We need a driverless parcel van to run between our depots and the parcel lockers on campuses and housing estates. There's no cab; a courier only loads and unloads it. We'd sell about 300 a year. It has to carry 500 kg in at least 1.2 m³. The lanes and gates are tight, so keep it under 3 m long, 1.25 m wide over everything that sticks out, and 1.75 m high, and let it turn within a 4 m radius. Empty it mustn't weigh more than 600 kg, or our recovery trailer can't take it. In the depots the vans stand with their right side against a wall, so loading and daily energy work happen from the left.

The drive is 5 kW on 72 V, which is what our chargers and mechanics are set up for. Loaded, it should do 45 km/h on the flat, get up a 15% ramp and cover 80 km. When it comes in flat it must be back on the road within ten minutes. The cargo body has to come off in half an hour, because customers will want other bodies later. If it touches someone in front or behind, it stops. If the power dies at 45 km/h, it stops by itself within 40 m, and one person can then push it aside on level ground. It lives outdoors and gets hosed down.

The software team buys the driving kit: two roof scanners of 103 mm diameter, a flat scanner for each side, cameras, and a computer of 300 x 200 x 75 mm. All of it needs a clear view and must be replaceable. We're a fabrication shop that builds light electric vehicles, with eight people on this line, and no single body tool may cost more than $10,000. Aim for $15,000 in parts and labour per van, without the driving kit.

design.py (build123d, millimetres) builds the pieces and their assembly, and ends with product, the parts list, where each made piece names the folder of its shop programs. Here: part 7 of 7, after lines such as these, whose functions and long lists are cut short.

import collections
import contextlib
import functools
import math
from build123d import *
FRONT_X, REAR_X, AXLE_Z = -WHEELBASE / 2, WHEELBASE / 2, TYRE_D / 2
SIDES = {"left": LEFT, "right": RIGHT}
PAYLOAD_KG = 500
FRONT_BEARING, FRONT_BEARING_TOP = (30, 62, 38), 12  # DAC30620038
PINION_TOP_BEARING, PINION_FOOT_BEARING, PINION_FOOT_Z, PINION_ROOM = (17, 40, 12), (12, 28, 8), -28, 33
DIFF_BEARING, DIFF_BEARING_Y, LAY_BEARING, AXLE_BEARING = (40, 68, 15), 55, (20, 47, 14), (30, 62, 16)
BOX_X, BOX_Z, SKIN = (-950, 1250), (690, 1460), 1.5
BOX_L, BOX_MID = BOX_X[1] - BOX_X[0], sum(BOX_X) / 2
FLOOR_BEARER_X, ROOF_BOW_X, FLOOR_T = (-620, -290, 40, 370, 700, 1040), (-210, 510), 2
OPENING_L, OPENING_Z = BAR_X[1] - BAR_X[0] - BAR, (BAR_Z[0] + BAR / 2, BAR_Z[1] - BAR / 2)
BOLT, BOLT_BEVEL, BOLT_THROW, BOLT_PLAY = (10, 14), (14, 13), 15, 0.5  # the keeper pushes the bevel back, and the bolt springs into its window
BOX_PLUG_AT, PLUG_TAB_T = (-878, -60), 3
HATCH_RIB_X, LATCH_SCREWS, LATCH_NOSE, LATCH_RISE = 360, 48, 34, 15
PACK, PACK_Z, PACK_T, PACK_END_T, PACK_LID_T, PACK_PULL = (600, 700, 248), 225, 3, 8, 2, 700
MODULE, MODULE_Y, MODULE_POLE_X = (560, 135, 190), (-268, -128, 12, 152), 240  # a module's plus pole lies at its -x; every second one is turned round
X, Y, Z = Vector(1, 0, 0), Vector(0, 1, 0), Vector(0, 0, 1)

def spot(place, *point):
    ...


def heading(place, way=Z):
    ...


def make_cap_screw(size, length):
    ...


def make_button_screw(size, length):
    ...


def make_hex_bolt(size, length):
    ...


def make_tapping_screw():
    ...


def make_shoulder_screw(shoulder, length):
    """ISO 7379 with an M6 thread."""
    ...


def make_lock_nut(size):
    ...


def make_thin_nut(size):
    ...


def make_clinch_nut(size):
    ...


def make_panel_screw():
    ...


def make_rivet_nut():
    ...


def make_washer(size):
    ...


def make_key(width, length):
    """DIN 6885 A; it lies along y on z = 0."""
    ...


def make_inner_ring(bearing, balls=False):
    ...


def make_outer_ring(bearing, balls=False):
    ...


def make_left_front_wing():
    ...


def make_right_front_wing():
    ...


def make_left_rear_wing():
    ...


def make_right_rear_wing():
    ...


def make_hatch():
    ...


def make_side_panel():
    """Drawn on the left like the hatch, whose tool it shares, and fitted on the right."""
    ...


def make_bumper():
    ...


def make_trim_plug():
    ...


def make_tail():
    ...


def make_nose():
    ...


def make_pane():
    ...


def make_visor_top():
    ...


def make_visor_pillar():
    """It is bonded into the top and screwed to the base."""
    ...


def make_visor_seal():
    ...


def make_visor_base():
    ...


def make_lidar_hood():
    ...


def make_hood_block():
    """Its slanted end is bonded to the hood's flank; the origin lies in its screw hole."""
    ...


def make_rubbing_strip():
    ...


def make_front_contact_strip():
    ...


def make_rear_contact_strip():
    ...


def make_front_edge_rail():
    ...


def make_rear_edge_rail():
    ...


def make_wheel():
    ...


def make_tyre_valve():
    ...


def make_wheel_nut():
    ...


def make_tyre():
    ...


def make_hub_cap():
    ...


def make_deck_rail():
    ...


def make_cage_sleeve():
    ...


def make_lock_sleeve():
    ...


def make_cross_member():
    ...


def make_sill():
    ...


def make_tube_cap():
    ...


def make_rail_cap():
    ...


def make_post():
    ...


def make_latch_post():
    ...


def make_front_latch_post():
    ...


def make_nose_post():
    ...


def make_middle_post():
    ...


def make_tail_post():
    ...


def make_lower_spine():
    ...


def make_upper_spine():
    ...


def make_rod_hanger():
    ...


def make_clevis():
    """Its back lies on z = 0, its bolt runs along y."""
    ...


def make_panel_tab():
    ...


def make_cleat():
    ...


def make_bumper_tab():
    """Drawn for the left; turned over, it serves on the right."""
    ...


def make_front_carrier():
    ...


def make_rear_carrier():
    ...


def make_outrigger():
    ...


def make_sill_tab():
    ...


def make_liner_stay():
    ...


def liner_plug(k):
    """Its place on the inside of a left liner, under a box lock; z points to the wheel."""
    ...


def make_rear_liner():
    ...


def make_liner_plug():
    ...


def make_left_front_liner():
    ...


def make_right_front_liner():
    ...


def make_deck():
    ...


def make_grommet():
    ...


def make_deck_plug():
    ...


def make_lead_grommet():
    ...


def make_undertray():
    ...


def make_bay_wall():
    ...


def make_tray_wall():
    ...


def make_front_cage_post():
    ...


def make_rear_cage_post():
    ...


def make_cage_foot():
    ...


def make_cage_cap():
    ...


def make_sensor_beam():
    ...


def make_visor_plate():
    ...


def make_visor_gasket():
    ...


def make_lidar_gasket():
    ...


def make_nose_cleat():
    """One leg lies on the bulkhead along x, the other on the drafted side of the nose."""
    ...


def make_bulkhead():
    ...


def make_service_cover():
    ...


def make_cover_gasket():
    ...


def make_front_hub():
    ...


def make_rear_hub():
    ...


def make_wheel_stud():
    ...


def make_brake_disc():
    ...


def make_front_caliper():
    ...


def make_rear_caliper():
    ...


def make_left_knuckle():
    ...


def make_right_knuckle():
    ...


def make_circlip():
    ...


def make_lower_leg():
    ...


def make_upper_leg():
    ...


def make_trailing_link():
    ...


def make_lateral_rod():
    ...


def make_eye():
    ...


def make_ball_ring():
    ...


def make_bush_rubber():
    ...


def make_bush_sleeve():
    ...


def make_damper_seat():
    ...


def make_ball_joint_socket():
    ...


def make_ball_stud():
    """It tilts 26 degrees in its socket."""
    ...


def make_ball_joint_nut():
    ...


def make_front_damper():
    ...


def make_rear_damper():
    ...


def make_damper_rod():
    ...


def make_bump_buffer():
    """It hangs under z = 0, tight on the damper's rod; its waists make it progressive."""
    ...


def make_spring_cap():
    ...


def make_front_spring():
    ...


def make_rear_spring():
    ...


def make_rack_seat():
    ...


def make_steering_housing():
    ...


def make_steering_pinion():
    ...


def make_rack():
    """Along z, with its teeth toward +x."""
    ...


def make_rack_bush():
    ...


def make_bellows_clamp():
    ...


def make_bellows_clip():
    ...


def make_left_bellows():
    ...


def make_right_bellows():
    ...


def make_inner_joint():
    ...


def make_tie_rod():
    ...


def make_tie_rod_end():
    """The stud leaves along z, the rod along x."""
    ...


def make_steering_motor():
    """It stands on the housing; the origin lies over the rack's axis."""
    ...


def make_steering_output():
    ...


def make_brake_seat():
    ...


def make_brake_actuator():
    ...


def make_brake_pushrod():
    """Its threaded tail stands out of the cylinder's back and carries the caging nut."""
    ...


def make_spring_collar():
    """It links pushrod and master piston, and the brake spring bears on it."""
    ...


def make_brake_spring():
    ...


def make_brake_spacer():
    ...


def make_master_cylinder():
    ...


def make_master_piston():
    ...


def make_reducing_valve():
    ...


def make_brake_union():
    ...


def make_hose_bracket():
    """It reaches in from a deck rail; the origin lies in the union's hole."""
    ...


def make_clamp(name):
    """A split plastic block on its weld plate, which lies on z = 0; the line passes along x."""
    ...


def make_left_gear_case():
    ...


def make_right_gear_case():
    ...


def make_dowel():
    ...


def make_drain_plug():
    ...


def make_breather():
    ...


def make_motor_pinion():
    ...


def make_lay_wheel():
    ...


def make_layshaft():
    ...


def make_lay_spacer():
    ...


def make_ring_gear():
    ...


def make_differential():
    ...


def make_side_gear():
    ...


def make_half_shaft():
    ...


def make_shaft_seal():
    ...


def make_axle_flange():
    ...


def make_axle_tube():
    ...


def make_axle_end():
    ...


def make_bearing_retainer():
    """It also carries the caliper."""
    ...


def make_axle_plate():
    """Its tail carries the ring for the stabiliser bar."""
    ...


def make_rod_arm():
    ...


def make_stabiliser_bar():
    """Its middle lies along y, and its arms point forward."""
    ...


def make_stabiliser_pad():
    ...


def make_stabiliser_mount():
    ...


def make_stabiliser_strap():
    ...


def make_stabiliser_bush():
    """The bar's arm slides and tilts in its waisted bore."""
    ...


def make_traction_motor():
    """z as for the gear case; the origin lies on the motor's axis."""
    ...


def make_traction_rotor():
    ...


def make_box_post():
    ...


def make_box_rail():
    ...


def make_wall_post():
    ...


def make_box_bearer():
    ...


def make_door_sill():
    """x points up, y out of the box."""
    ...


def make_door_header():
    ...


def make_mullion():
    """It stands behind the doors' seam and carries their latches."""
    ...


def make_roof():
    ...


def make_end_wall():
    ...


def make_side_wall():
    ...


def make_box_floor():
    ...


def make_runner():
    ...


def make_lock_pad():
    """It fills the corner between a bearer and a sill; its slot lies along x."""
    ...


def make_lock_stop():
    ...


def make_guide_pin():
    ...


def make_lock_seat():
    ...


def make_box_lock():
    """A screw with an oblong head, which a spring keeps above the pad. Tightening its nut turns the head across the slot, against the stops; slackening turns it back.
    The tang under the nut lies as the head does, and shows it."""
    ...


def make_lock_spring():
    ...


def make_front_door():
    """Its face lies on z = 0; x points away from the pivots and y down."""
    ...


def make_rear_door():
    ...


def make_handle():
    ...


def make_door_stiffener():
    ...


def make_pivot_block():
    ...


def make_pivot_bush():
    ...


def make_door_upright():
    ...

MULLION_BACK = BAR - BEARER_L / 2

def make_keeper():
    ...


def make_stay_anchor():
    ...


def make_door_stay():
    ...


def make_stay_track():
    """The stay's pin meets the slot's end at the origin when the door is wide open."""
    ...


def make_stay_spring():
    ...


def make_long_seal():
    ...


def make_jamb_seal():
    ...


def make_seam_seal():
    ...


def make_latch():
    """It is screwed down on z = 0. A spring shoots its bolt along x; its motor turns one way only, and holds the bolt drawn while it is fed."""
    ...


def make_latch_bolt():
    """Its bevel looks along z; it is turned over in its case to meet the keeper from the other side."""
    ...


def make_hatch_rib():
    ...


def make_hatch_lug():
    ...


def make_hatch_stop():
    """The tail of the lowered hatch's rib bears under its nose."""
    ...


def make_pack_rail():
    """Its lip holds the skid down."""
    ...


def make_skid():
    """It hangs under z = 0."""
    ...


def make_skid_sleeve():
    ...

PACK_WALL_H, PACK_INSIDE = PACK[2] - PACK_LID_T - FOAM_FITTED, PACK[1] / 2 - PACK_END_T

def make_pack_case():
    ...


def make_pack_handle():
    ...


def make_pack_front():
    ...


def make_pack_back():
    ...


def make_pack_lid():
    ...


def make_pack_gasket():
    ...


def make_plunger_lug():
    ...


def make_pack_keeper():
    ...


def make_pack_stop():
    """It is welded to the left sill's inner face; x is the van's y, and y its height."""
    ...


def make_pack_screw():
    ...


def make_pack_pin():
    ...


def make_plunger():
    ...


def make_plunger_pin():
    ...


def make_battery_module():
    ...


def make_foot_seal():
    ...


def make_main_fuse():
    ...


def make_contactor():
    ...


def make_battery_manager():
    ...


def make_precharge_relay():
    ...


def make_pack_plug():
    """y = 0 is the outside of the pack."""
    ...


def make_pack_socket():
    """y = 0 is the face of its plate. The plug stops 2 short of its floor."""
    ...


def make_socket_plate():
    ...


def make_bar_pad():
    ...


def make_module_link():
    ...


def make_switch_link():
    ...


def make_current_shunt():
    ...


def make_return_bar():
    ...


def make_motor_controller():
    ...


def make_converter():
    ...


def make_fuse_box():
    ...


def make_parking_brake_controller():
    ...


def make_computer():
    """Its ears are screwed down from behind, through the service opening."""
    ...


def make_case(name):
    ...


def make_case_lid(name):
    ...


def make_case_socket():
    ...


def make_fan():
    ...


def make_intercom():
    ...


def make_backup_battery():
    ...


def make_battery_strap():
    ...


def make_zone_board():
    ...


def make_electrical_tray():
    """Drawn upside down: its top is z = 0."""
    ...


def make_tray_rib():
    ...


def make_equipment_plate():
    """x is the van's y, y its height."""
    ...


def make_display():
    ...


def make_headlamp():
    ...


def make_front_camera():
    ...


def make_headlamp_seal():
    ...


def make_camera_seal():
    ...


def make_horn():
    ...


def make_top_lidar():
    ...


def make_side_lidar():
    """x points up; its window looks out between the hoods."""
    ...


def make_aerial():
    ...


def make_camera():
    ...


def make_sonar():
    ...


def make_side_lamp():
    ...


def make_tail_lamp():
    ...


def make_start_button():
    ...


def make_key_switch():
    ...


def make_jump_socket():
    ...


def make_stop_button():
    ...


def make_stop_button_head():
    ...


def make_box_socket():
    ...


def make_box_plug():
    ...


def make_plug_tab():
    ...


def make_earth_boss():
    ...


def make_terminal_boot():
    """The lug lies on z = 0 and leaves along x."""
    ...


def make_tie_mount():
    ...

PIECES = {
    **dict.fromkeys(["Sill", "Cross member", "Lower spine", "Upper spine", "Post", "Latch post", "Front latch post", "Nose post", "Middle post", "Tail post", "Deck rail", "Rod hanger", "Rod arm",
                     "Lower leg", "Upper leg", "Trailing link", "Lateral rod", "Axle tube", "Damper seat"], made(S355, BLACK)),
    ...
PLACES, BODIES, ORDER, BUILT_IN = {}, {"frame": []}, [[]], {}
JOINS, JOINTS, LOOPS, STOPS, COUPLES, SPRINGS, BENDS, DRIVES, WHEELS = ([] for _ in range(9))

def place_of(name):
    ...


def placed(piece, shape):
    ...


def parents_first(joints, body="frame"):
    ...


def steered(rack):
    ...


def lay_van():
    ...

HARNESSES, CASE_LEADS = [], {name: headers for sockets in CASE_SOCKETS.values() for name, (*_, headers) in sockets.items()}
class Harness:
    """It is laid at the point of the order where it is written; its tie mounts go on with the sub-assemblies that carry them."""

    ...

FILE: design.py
def wire_pack():
    manager, lane_x, top = "Battery manager-1", -50, PACK_Z + PACK_T + MODULE[2]
    with Harness("Cell taps") as h:
        lane = [*[h.mount(f"Battery module-{k}", (lane_x, y - 40, top), Z, Y) for k, y in enumerate(MODULE_Y[1:], 2)], h.fork((lane_x - 10, 215, top + 20), Y - X)]
        end = h.run(*lane, h.fork((-175, 262, top + 25), Y - X), cover="braid")
        for k, hold in enumerate(lane, 1):
            a, b = h.end(f"Battery module-{k}", "cells"), h.end(manager, f"cells {k}", keyed="colour")
            h.run(a, a.at + Vector(-10, 25, 22), hold)
            h.run(end, b.at + Vector(0, -20, 24), b)
            nets = [*[f"CELL{6 * k - 6 + j}" for j in range(7)], f"NTC{k}+", f"NTC{k}-"]
            h.wires(a, b, 0.25, *[(net, j, j, "white", 0.1) for j, net in enumerate(nets, 1)])
    with Harness("Switchgear") as h:
        h.bundle = 4
        a = h.end(manager, "switchgear")
        wall = h.run(a, a.at + Vector(25, 0, 24), h.mount("Pack back-1", (0, PACK_INSIDE, top + 33), -Y, X))
        for k, (net, unit, socket, way, amps) in enumerate((("COIL", "Contactor-1", "coil", (-20, 0, 20), 0.5), ("PRECHARGE", "Precharge relay-1", "coil", (-50, 0, 3), 0.1), ("SHUNT", "Current shunt-1", "plug", (-8, 12, 15), 0.01))):
            b = h.end(unit, socket, keyed="colour")
            h.run(wall, b.at + Vector(way), b, cover="twisted")
            h.wires(a, b, 0.25, (f"{net}+", 2 * k + 1, 1, "red", amps), (f"{net}-", 2 * k + 2, 2, "black", amps))
    with Harness("Precharge") as h:
        a, b = h.end("Contactor-1", "taps"), h.end("Precharge relay-1", "taps")
        h.run(a, b)
        h.wires(a, b, 0.5, ("FUSED+", 1, 1, "orange", 2), ("PACK+", 2, 2, "orange", 2))
    with Harness("Pack control") as h:
        a, b = h.end("Pack plug-1", "control"), h.end(manager, "control")
        h.run(a, 6, b)
        h.supply(a, b, 0.25, 1, "+12V")
        h.wires(a, b, 0.25, ("CAN_H", 3, 3, "yellow", 0.05), ("CAN_L", 4, 4, "green", 0.05))


def wire_box(bow):
    with Harness("Box") as h:
        h.bundle = 5
        plug, y, ceiling = h.end("Box plug-1"), BOX_PLUG_AT[1], BOX_Z[1] - SKIN
        wall = [h.mount("End wall-1", (BOX_X[0] + SKIN, y, z), X, Z) for z in (860, 1080, 1300)]
        roof = [h.mount("Roof-1", (x, across, ceiling), -Z, X) for x, across in ((-760, -150), (-480, -340), (10, -340))]
        under_bow = h.mount(bow, (ROOF_BOW_X[0], -340, OPENING_Z[1]), -Z, X, X * 60)
        h.run(plug, (*BOX_PLUG_AT, 750), *wall, (-880, y - 20, 1400), *roof[:2], under_bow, roof[2], cover="sleeve")
        down = [h.mount("Mullion-1", (BOX_MID, MULLION_BACK, z), Y, Z) for z in (1350, 1220)]
        h.run(roof[2], (120, -385, 1430), *down, cover="sleeve")
        ends = [h.end(f"Latch-{k}", exit=Z, fitted_in_place=True, keyed="label") for k in (3, 4)]
        latches = [h.run(down[1], ends[0]), h.run(down[1], ends[1].at + Vector(-14, 0, 70), ends[1])]
        for k, (feed, latch) in enumerate(zip((plug, latches[0]), latches)):
            h.wires(feed, latch, 0.5, ("+12V", 1, 1, "red", 1.2))
            h.wires(plug, latch, 0.5, (f"OUT{k + 5}", k + 2, 2, "blue", 0.6), (f"IN{k + 1}", k + 4, 3, "white", 0.01))


def hatch_release(latch, end):
    """A pull cord from the release lever of one of the hatch's latches to the plug in the wheel arch beside it."""
    plug = Pos(end * REAR_X, 0, 0) * liner_plug(-end)
    return {"d": 2, "finish": "steel", "through": [["frame", spot(place_of(latch), -18, 0, LATCH_RISE), X * end], ["frame", spot(plug, 0, 0, 2.4), heading(plug)]]}


if __name__ == "__main__":
    lay_van()
    assembly = Compound(children=[
        *placed("Sill", make_sill()),  # Sill
        *placed("Cross member", make_cross_member()),  # Cross member
        *placed("Lower spine", make_lower_spine()),  # Lower spine
        *placed("Upper spine", make_upper_spine()),  # Upper spine
        *placed("Post", make_post()),  # Post
        *placed("Latch post", make_latch_post()),  # Latch post
        *placed("Front latch post", make_front_latch_post()),  # Front latch post
        *placed("Nose post", make_nose_post()),  # Nose post
        *placed("Middle post", make_middle_post()),  # Middle post
        *placed("Tail post", make_tail_post()),  # Tail post
        *placed("Deck rail", make_deck_rail()),  # Deck rail
        *placed("Rod hanger", make_rod_hanger()),  # Rod hanger
        *placed("Rod arm", make_rod_arm()),  # Rod arm
        *placed("Lower leg", make_lower_leg()),  # Lower leg
        *placed("Upper leg", make_upper_leg()),  # Upper leg
        *placed("Trailing link", make_trailing_link()),  # Trailing link
        *placed("Lateral rod", make_lateral_rod()),  # Lateral rod
        *placed("Axle tube", make_axle_tube()),  # Axle tube
        *placed("Clevis", make_clevis()),  # Clevis
        *placed("Front carrier", make_front_carrier()),  # Front carrier
        *placed("Rear carrier", make_rear_carrier()),  # Rear carrier
        *placed("Front edge rail", make_front_edge_rail()),  # Front edge rail
        *placed("Rear edge rail", make_rear_edge_rail()),  # Rear edge rail
        *placed("Tube cap", make_tube_cap()),  # Tube cap
        *placed("Rail cap", make_rail_cap()),  # Rail cap
        *placed("Bumper tab", make_bumper_tab()),  # Bumper tab
        *placed("Hatch stop", make_hatch_stop()),  # Hatch stop
        *placed("Pack keeper", make_pack_keeper()),  # Pack keeper
        *placed("Pack stop", make_pack_stop()),  # Pack stop
        *placed("Stabiliser pad", make_stabiliser_pad()),  # Stabiliser pad
        *placed("Rack seat", make_rack_seat()),  # Rack seat
        *placed("Brake seat", make_brake_seat()),  # Brake seat
        *placed("Outrigger", make_outrigger()),  # Outrigger
        *placed("Liner stay", make_liner_stay()),  # Liner stay
        *placed("Panel tab", make_panel_tab()),  # Panel tab
        *placed("Sill tab", make_sill_tab()),  # Sill tab
        *placed("Pack rail", make_pack_rail()),  # Pack rail
        *placed("Hatch lug", make_hatch_lug()),  # Hatch lug
        *placed("Lock seat", make_lock_seat()),  # Lock seat
        *placed("Lock sleeve", make_lock_sleeve()),  # Lock sleeve
        *placed("Cage sleeve", make_cage_sleeve()),  # Cage sleeve
        *placed("Socket plate", make_socket_plate()),  # Socket plate
        *placed("Cage foot", make_cage_foot()),  # Cage foot
        *placed("Front cage post", make_front_cage_post()),  # Front cage post
        *placed("Rear cage post", make_rear_cage_post()),  # Rear cage post
        *placed("Cage cap", make_cage_cap()),  # Cage cap
        *placed("Ball ring", make_ball_ring()),  # Ball ring
        *placed("Eye", make_eye()),  # Eye
        *placed("Damper seat", make_damper_seat()),  # Damper seat
        *placed("Axle plate", make_axle_plate()),  # Axle plate
        *placed("Axle flange", make_axle_flange()),  # Axle flange
        *placed("Axle end", make_axle_end()),  # Axle end
        *placed("Cleat", make_cleat()),  # Cleat
        *placed("Nose cleat", make_nose_cleat()),  # Nose cleat
        *placed("Battery strap", make_battery_strap()),  # Battery strap
        *placed("Bearing retainer", make_bearing_retainer()),  # Bearing retainer
        *placed("Left front wing", make_left_front_wing()),  # Left front wing
        *placed("Right front wing", make_right_front_wing()),  # Right front wing
        *placed("Left rear wing", make_left_rear_wing()),  # Left rear wing
        *placed("Right rear wing", make_right_rear_wing()),  # Right rear wing
        *placed("Hatch", make_hatch()),  # Hatch
        *placed("Side panel", make_side_panel()),  # Side panel
        *placed("Bumper", make_bumper()),  # Bumper
        *placed("Tail", make_tail()),  # Tail
        *placed("Nose", make_nose()),  # Nose
        *placed("Lidar hood", make_lidar_hood()),  # Lidar hood
        *placed("Hood block", make_hood_block()),  # Hood block
        *placed("Visor top", make_visor_top()),  # Visor top
        *placed("Visor base", make_visor_base()),  # Visor base
        *placed("Visor pillar", make_visor_pillar()),  # Visor pillar
        *placed("Visor seal", make_visor_seal()),  # Visor seal
        *placed("Pane", make_pane()),  # Pane
        *placed("Rubbing strip", make_rubbing_strip()),  # Rubbing strip
        *placed("Long seal", make_long_seal()),  # Long seal
        *placed("Jamb seal", make_jamb_seal()),  # Jamb seal
        *placed("Seam seal", make_seam_seal()),  # Seam seal
        *placed("Left front liner", make_left_front_liner()),  # Left front liner
        *placed("Right front liner", make_right_front_liner()),  # Right front liner
        *placed("Rear liner", make_rear_liner()),  # Rear liner
        *placed("Undertray", make_undertray()),  # Undertray
        *placed("Bay wall", make_bay_wall()),  # Bay wall
        *placed("Tray wall", make_tray_wall()),  # Tray wall
        *placed("Deck", make_deck()),  # Deck
        *placed("Electrical tray", make_electrical_tray()),  # Electrical tray
        *placed("Tray rib", make_tray_rib()),  # Tray rib
        *placed("Equipment plate", make_equipment_plate()),  # Equipment plate
        *placed("Visor plate", make_visor_plate()),  # Visor plate
        *placed("Pack case", make_pack_case()),  # Pack case
        *placed("Pack lid", make_pack_lid()),  # Pack lid
        *placed("Box floor", make_box_floor()),  # Box floor
        *placed("Bulkhead", make_bulkhead()),  # Bulkhead
        *placed("Service cover", make_service_cover()),  # Service cover
        *placed("Sensor beam", make_sensor_beam()),  # Sensor beam
        *placed("Steering housing", make_steering_housing()),  # Steering housing
        *placed("Hatch rib", make_hatch_rib()),  # Hatch rib
        *placed("Pack front", make_pack_front()),  # Pack front
        *placed("Pack back", make_pack_back()),  # Pack back
        *placed("Pack pin", make_pack_pin()),  # Pack pin
        *placed("Plunger lug", make_plunger_lug()),  # Plunger lug
        *placed("Door stay", make_door_stay()),  # Door stay
        *placed("Roof", make_roof()),  # Roof
        *placed("End wall", make_end_wall()),  # End wall
        *placed("Side wall", make_side_wall()),  # Side wall
        *placed("Front door", make_front_door()),  # Front door
        *placed("Rear door", make_rear_door()),  # Rear door
        *placed("Box post", make_box_post()),  # Box post
        *placed("Box rail", make_box_rail()),  # Box rail
        *placed("Box bearer", make_box_bearer()),  # Box bearer
        *placed("Door sill", make_door_sill()),  # Door sill
        *placed("Door header", make_door_header()),  # Door header
        *placed("Mullion", make_mullion()),  # Mullion
        *placed("Runner", make_runner()),  # Runner
        *placed("Door stiffener", make_door_stiffener()),  # Door stiffener
        *placed("Door upright", make_door_upright()),  # Door upright
        *placed("Pivot block", make_pivot_block()),  # Pivot block
        *placed("Stay anchor", make_stay_anchor()),  # Stay anchor
        *placed("Lock pad", make_lock_pad()),  # Lock pad
        *placed("Lock stop", make_lock_stop()),  # Lock stop
        *placed("Guide pin", make_guide_pin()),  # Guide pin
        *placed("Wall post", make_wall_post()),  # Wall post
        *placed("Plug tab", make_plug_tab()),  # Plug tab
        *placed("Stay track", make_stay_track()),  # Stay track
        *placed("Keeper", make_keeper()),  # Keeper
        *placed("Pivot bush", make_pivot_bush()),  # Pivot bush
        *placed("Skid", make_skid()),  # Skid
        *placed("Module link", make_module_link()),  # Module link
        *placed("Switch link", make_switch_link()),  # Switch link
        *placed("Return bar", make_return_bar()),  # Return bar
        *placed("Wheel", make_wheel()),  # Wheel
        *placed("Left gear case", make_left_gear_case()),  # Left gear case
        *placed("Right gear case", make_right_gear_case()),  # Right gear case
        *placed("Left knuckle", make_left_knuckle()),  # Left knuckle
        *placed("Right knuckle", make_right_knuckle()),  # Right knuckle
        *placed("Brake disc", make_brake_disc()),  # Brake disc
        *placed("Front hub", make_front_hub()),  # Front hub
        *placed("Rear hub", make_rear_hub()),  # Rear hub
        *placed("Box lock", make_box_lock()),  # Box lock
        *placed("Rack", make_rack()),  # Rack
        *placed("Lay spacer", make_lay_spacer()),  # Lay spacer
        *placed("Motor pinion", make_motor_pinion()),  # Motor pinion
        *placed("Lay wheel", make_lay_wheel()),  # Lay wheel
        *placed("Layshaft", make_layshaft()),  # Layshaft
        *placed("Ring gear", make_ring_gear()),  # Ring gear
        *placed("Steering pinion", make_steering_pinion()),  # Steering pinion
        *placed("Half shaft", make_half_shaft()),  # Half shaft
        *placed("Stabiliser bar", make_stabiliser_bar()),  # Stabiliser bar
        *placed("Rack bush", make_rack_bush()),  # Rack bush
        *placed("Front spring", make_front_spring()),  # Front spring
        *placed("Rear spring", make_rear_spring()),  # Rear spring
        *placed("Stay spring", make_stay_spring()),  # Stay spring
        *placed("Lock spring", make_lock_spring()),  # Lock spring
        *placed("Zone board", make_zone_board()),  # Zone board
        *placed("Tyre", make_tyre()),  # Tyre
        *placed("Hub cap", make_hub_cap()),  # Hub cap
        *placed("Wheel stud", make_wheel_stud()),  # Wheel stud
        *placed("Wheel nut", make_wheel_nut()),  # Wheel nut
        *placed("Tyre valve", make_tyre_valve()),  # Tyre valve
        *placed("Front caliper", make_front_caliper()),  # Front caliper
        *placed("Rear caliper", make_rear_caliper()),  # Rear caliper
        *placed("Circlip", make_circlip()),  # Circlip
        *placed("Bush rubber", make_bush_rubber()),  # Bush rubber
        *placed("Bush sleeve", make_bush_sleeve()),  # Bush sleeve
        *placed("Stabiliser bush", make_stabiliser_bush()),  # Stabiliser bush
        *placed("Stabiliser mount", make_stabiliser_mount()),  # Stabiliser mount
        *placed("Stabiliser strap", make_stabiliser_strap()),  # Stabiliser strap
        *placed("Ball joint socket", make_ball_joint_socket()),  # Ball joint socket
        *placed("Ball joint stud", make_ball_stud()),  # Ball joint stud
        *placed("Ball joint nut", make_ball_joint_nut()),  # Ball joint nut
        *placed("Tie rod end", make_tie_rod_end()),  # Tie rod end
        *placed("Tie rod stud", make_ball_stud()),  # Tie rod stud
        *placed("Inner joint", make_inner_joint()),  # Inner joint
        *placed("Tie rod", make_tie_rod()),  # Tie rod
        *placed("Left bellows", make_left_bellows()),  # Left bellows
        *placed("Right bellows", make_right_bellows()),  # Right bellows
        *placed("Bellows clamp", make_bellows_clamp()),  # Bellows clamp
        *placed("Bellows clip", make_bellows_clip()),  # Bellows clip
        *placed("Front damper", make_front_damper()),  # Front damper
        *placed("Front damper rod", make_damper_rod()),  # Front damper rod
        *placed("Rear damper", make_rear_damper()),  # Rear damper
        *placed("Rear damper rod", make_damper_rod()),  # Rear damper rod
        *placed("Spring cap", make_spring_cap()),  # Spring cap
        *placed("Bump buffer", make_bump_buffer()),  # Bump buffer
        *placed("Traction motor", make_traction_motor()),  # Traction motor
        *placed("Traction rotor", make_traction_rotor()),  # Traction rotor
        *placed("Differential", make_differential()),  # Differential
        *placed("Side gear", make_side_gear()),  # Side gear
        *placed("Steering motor", make_steering_motor()),  # Steering motor
        *placed("Steering output", make_steering_output()),  # Steering output
        *placed("Brake actuator", make_brake_actuator()),  # Brake actuator
        *placed("Brake pushrod", make_brake_pushrod()),  # Brake pushrod
        *placed("Master cylinder", make_master_cylinder()),  # Master cylinder
        *placed("Master piston", make_master_piston()),  # Master piston
        *placed("Brake spring", make_brake_spring()),  # Brake spring
        *placed("Spring collar", make_spring_collar()),  # Spring collar
        *placed("Brake spacer", make_brake_spacer()),  # Brake spacer
        *placed("Reducing valve", make_reducing_valve()),  # Reducing valve
        *placed("Hose bracket", make_hose_bracket()),  # Hose bracket
        *placed("Brake union", make_brake_union()),  # Brake union
        *placed("Union nut", make_thin_nut(10)),  # Union nut
        *placed("Pipe clamp", make_clamp("Pipe clamp")),  # Pipe clamp
        *placed("Hose clamp", make_clamp("Hose clamp")),  # Hose clamp
        *placed("Feed clamp", make_clamp("Feed clamp")),  # Feed clamp
        *placed("Steering feed clamp", make_clamp("Steering feed clamp")),  # Steering feed clamp
        *placed("Phase clamp", make_clamp("Phase clamp")),  # Phase clamp
        *placed("Bearing 6001 inner", make_inner_ring(PINION_FOOT_BEARING)),  # Bearing 6001 inner
        *placed("Bearing 6001 outer", make_outer_ring(PINION_FOOT_BEARING)),  # Bearing 6001 outer
        *placed("Bearing 6203 inner", make_inner_ring(PINION_TOP_BEARING)),  # Bearing 6203 inner
        *placed("Bearing 6203 outer", make_outer_ring(PINION_TOP_BEARING)),  # Bearing 6203 outer
        *placed("Bearing 6204 inner", make_inner_ring(LAY_BEARING)),  # Bearing 6204 inner
        *placed("Bearing 6204 outer", make_outer_ring(LAY_BEARING)),  # Bearing 6204 outer
        *placed("Bearing 6008 inner", make_inner_ring(DIFF_BEARING, balls=True)),  # Bearing 6008 inner
        *placed("Bearing 6008 outer", make_outer_ring(DIFF_BEARING, balls=True)),  # Bearing 6008 outer
        *placed("Bearing 6206 inner", make_inner_ring(AXLE_BEARING, balls=True)),  # Bearing 6206 inner
        *placed("Bearing 6206 outer", make_outer_ring(AXLE_BEARING, balls=True)),  # Bearing 6206 outer
        *placed("Bearing DAC3062 inner", make_inner_ring(FRONT_BEARING, balls=True)),  # Bearing DAC3062 inner
        *placed("Bearing DAC3062 outer", make_outer_ring(FRONT_BEARING, balls=True)),  # Bearing DAC3062 outer
        *placed("Shaft seal", make_shaft_seal()),  # Shaft seal
        *placed("Drain plug", make_drain_plug()),  # Drain plug
        *placed("Breather", make_breather()),  # Breather
        *placed("Lead grommet", make_lead_grommet()),  # Lead grommet
        *placed("Tie mount", make_tie_mount()),  # Tie mount
        *placed("Liner plug", make_liner_plug()),  # Liner plug
        *placed("Cover gasket", make_cover_gasket()),  # Cover gasket
        *placed("Pack gasket", make_pack_gasket()),  # Pack gasket
        *placed("Grommet", make_grommet()),  # Grommet
        *placed("Deck plug", make_deck_plug()),  # Deck plug
        *placed("Trim plug", make_trim_plug()),  # Trim plug
        *placed("Front contact strip", make_front_contact_strip()),  # Front contact strip
        *placed("Rear contact strip", make_rear_contact_strip()),  # Rear contact strip
        *placed("Handle", make_handle()),  # Handle
        *placed("Latch", make_latch()),  # Latch
        *placed("Latch bolt", make_latch_bolt()),  # Latch bolt
        *placed("Plunger", make_plunger()),  # Plunger
        *placed("Plunger pin", make_plunger_pin()),  # Plunger pin
        *placed("Battery module", make_battery_module()),  # Battery module
        *placed("Main fuse", make_main_fuse()),  # Main fuse
        *placed("Contactor", make_contactor()),  # Contactor
        *placed("Battery manager", make_battery_manager()),  # Battery manager
        *placed("Precharge relay", make_precharge_relay()),  # Precharge relay
        *placed("Current shunt", make_current_shunt()),  # Current shunt
        *placed("Foot seal", make_foot_seal()),  # Foot seal
        *placed("Pack handle", make_pack_handle()),  # Pack handle
        *placed("Pack plug", make_pack_plug()),  # Pack plug
        *placed("Pack socket", make_pack_socket()),  # Pack socket
        *placed("Motor controller", make_motor_controller()),  # Motor controller
        *placed("Converter", make_converter()),  # Converter
        *placed("Fuse box", make_fuse_box()),  # Fuse box
        *placed("Parking brake controller", make_parking_brake_controller()),  # Parking brake controller
        *placed("Backup battery", make_backup_battery()),  # Backup battery
        *placed("Computer", make_computer()),  # Computer
        *placed("Board case", make_case("Board case")),  # Board case
        *placed("Head case", make_case("Head case")),  # Head case
        *placed("Board case lid", make_case_lid("Board case")),  # Board case lid
        *placed("Head case lid", make_case_lid("Head case")),  # Head case lid
        *placed("Case socket", make_case_socket()),  # Case socket
        *placed("Fan", make_fan()),  # Fan
        *placed("Intercom", make_intercom()),  # Intercom
        *placed("Key switch", make_key_switch()),  # Key switch
        *placed("Jump socket", make_jump_socket()),  # Jump socket
        *placed("Headlamp seal", make_headlamp_seal()),  # Headlamp seal
        *placed("Camera seal", make_camera_seal()),  # Camera seal
        *placed("Visor gasket", make_visor_gasket()),  # Visor gasket
        *placed("Lidar gasket", make_lidar_gasket()),  # Lidar gasket
        *placed("Display", make_display()),  # Display
        *placed("Headlamp", make_headlamp()),  # Headlamp
        *placed("Front camera", make_front_camera()),  # Front camera
        *placed("Horn", make_horn()),  # Horn
        *placed("Top lidar", make_top_lidar()),  # Top lidar
        *placed("Side lidar", make_side_lidar()),  # Side lidar
        *placed("Aerial", make_aerial()),  # Aerial
        *placed("Camera", make_camera()),  # Camera
        *placed("Sonar", make_sonar()),  # Sonar
        *placed("Side lamp", make_side_lamp()),  # Side lamp
        *placed("Tail lamp", make_tail_lamp()),  # Tail lamp
        *placed("Start button", make_start_button()),  # Start button
        *placed("Stop button", make_stop_button()),  # Stop button
        *placed("Stop button head", make_stop_button_head()),  # Stop button head
        *placed("Box socket", make_box_socket()),  # Box socket
        *placed("Box plug", make_box_plug()),  # Box plug
        *placed("Panel nut", make_thin_nut(22)),  # Panel nut
        *placed("Rivet nut", make_rivet_nut()),  # Rivet nut
        *placed("Washer M6", make_washer(6)),  # Washer M6
        *placed("Friction washer", make_washer("friction")),  # Friction washer
        *placed("Door shim", make_washer("door")),  # Door shim
        *placed("Tray shim", make_washer("tray")),  # Tray shim
        *placed("Skid sleeve", make_skid_sleeve()),  # Skid sleeve
        *placed("Bar pad", make_bar_pad()),  # Bar pad
        *placed("Earth boss", make_earth_boss()),  # Earth boss
        *placed("Terminal boot", make_terminal_boot()),  # Terminal boot
        *placed("End washer", make_washer("shaft end")),  # End washer
        *placed("Key 5x25", make_key(5, 25)),  # Key 5x25
        *placed("Key 8x22", make_key(8, 22)),  # Key 8x22
        *placed("Shoulder screw 8x6", make_shoulder_screw(8, 6)),  # Shoulder screw 8x6
        *placed("Shoulder screw 8x12", make_shoulder_screw(8, 12)),  # Shoulder screw 8x12
        *placed("Shoulder screw 8x25", make_shoulder_screw(8, 25)),  # Shoulder screw 8x25
        *placed("Cap screw M3x6", make_cap_screw(3, 6)),  # Cap screw M3x6
        *placed("Cap screw M6x12", make_cap_screw(6, 12)),  # Cap screw M6x12
        *placed("Cap screw M6x16", make_cap_screw(6, 16)),  # Cap screw M6x16
        *placed("Cap screw M6x20", make_cap_screw(6, 20)),  # Cap screw M6x20
        *placed("Cap screw M6x25", make_cap_screw(6, 25)),  # Cap screw M6x25
        *placed("Cap screw M8x12", make_cap_screw(8, 12)),  # Cap screw M8x12
        *placed("Cap screw M8x20", make_cap_screw(8, 20)),  # Cap screw M8x20
        *placed("Cap screw M8x25", make_cap_screw(8, 25)),  # Cap screw M8x25
        *placed("Cap screw M8x180", make_cap_screw(8, 180)),  # Cap screw M8x180
        *placed("Cap screw M10x25", make_cap_screw(10, 25)),  # Cap screw M10x25
        *placed("Button screw M4x10", make_button_screw(4, 10)),  # Button screw M4x10
        *placed("Button screw M5x10", make_button_screw(5, 10)),  # Button screw M5x10
        *placed("Button screw M5x12", make_button_screw(5, 12)),  # Button screw M5x12
        *placed("Button screw M5x16", make_button_screw(5, 16)),  # Button screw M5x16
        *placed("Button screw M6x10", make_button_screw(6, 10)),  # Button screw M6x10
        *placed("Panel screw", make_panel_screw()),  # Panel screw
        *placed("Pack screw", make_pack_screw()),  # Pack screw
        *placed("Bolt M6x12", make_hex_bolt(6, 12)),  # Bolt M6x12
        *placed("Bolt M8x20", make_hex_bolt(8, 20)),  # Bolt M8x20
        *placed("Bolt M8x70", make_hex_bolt(8, 70)),  # Bolt M8x70
        *placed("Bolt M10x60", make_hex_bolt(10, 60)),  # Bolt M10x60
        *placed("Lock nut M8", make_lock_nut(8)),  # Lock nut M8
        *placed("Lock nut M10", make_lock_nut(10)),  # Lock nut M10
        *placed("Lock nut M12", make_lock_nut(12)),  # Lock nut M12
        *placed("Washer M12", make_washer(12)),  # Washer M12
        *placed("Washer M20", make_washer(20)),  # Washer M20
        *placed("Thin nut M12", make_thin_nut(12)),  # Thin nut M12
        *placed("Hub nut", make_thin_nut(20)),  # Hub nut
        *placed("Clinch nut M6", make_clinch_nut(6)),  # Clinch nut M6
        *placed("Clinch nut M5", make_clinch_nut(5)),  # Clinch nut M5
        *placed("Clinch nut M4", make_clinch_nut(4)),  # Clinch nut M4
        *placed("Tapping screw", make_tapping_screw()),  # Tapping screw
        *placed("Dowel", make_dowel()),  # Dowel
    ])

    product = {
        "name": "Driverless parcel van",
        "yearly": 300,
        "pieces": {name: entry if "bought" in entry else {"folder": name.lower().replace(" ", "_"), **entry} for name, entry in PIECES.items()},
        "bodies": BODIES,
        "joins": JOINS,
        "joints": parents_first(JOINTS),
        "stops": STOPS,
        "loops": LOOPS,
        "couples": COUPLES,
        "springs": SPRINGS,
        "bends": BENDS,
        "drives": DRIVES,
        "harnesses": HARNESSES,
        "cables": [hatch_release("Latch-1", 1), hatch_release("Latch-2", -1)],
        "rolls": {"along": -X, "wheels": [[body, f"Tyre-{k + 1}"] for k, (body, _) in enumerate(WHEELS)], "driven_by": "left rear wheel"},
        "order": ORDER[0],
        "tools": [{"on": "Box floor-1", "at": [BOX_MID, 0, OPENING_Z[0] + FLOOR_T], "payload_kg": PAYLOAD_KG}],
        "carries": [{"on": ["Box floor-1"], "newtons": round(9.81 * PAYLOAD_KG)}],
        "show": [
            {"move": {"drive": 360, **steered(0), **{f"{name} rear damper rod": 0 for name in SIDES}}, "seconds": 2.5},
            {"move": {"brake": 20, **steered(30), "front door bolt": BOLT_THROW, "rear door bolt": BOLT_THROW}, "seconds": 0.6},
            {"move": {"front door": 100, "rear door": 100}, "seconds": 1.5},
            {"move": {"front door": 0, "rear door": 0}, "seconds": 1.2},
            {"move": {"front door bolt": 0, "rear door bolt": 0}, "seconds": 0.6},
        ],
        "spec": {"size": [2650, None, 1565], "grams": 450000, "volts": 72, "watts": 5000},  # 72 V is the class; the 24 cells give 76.8 V
    }
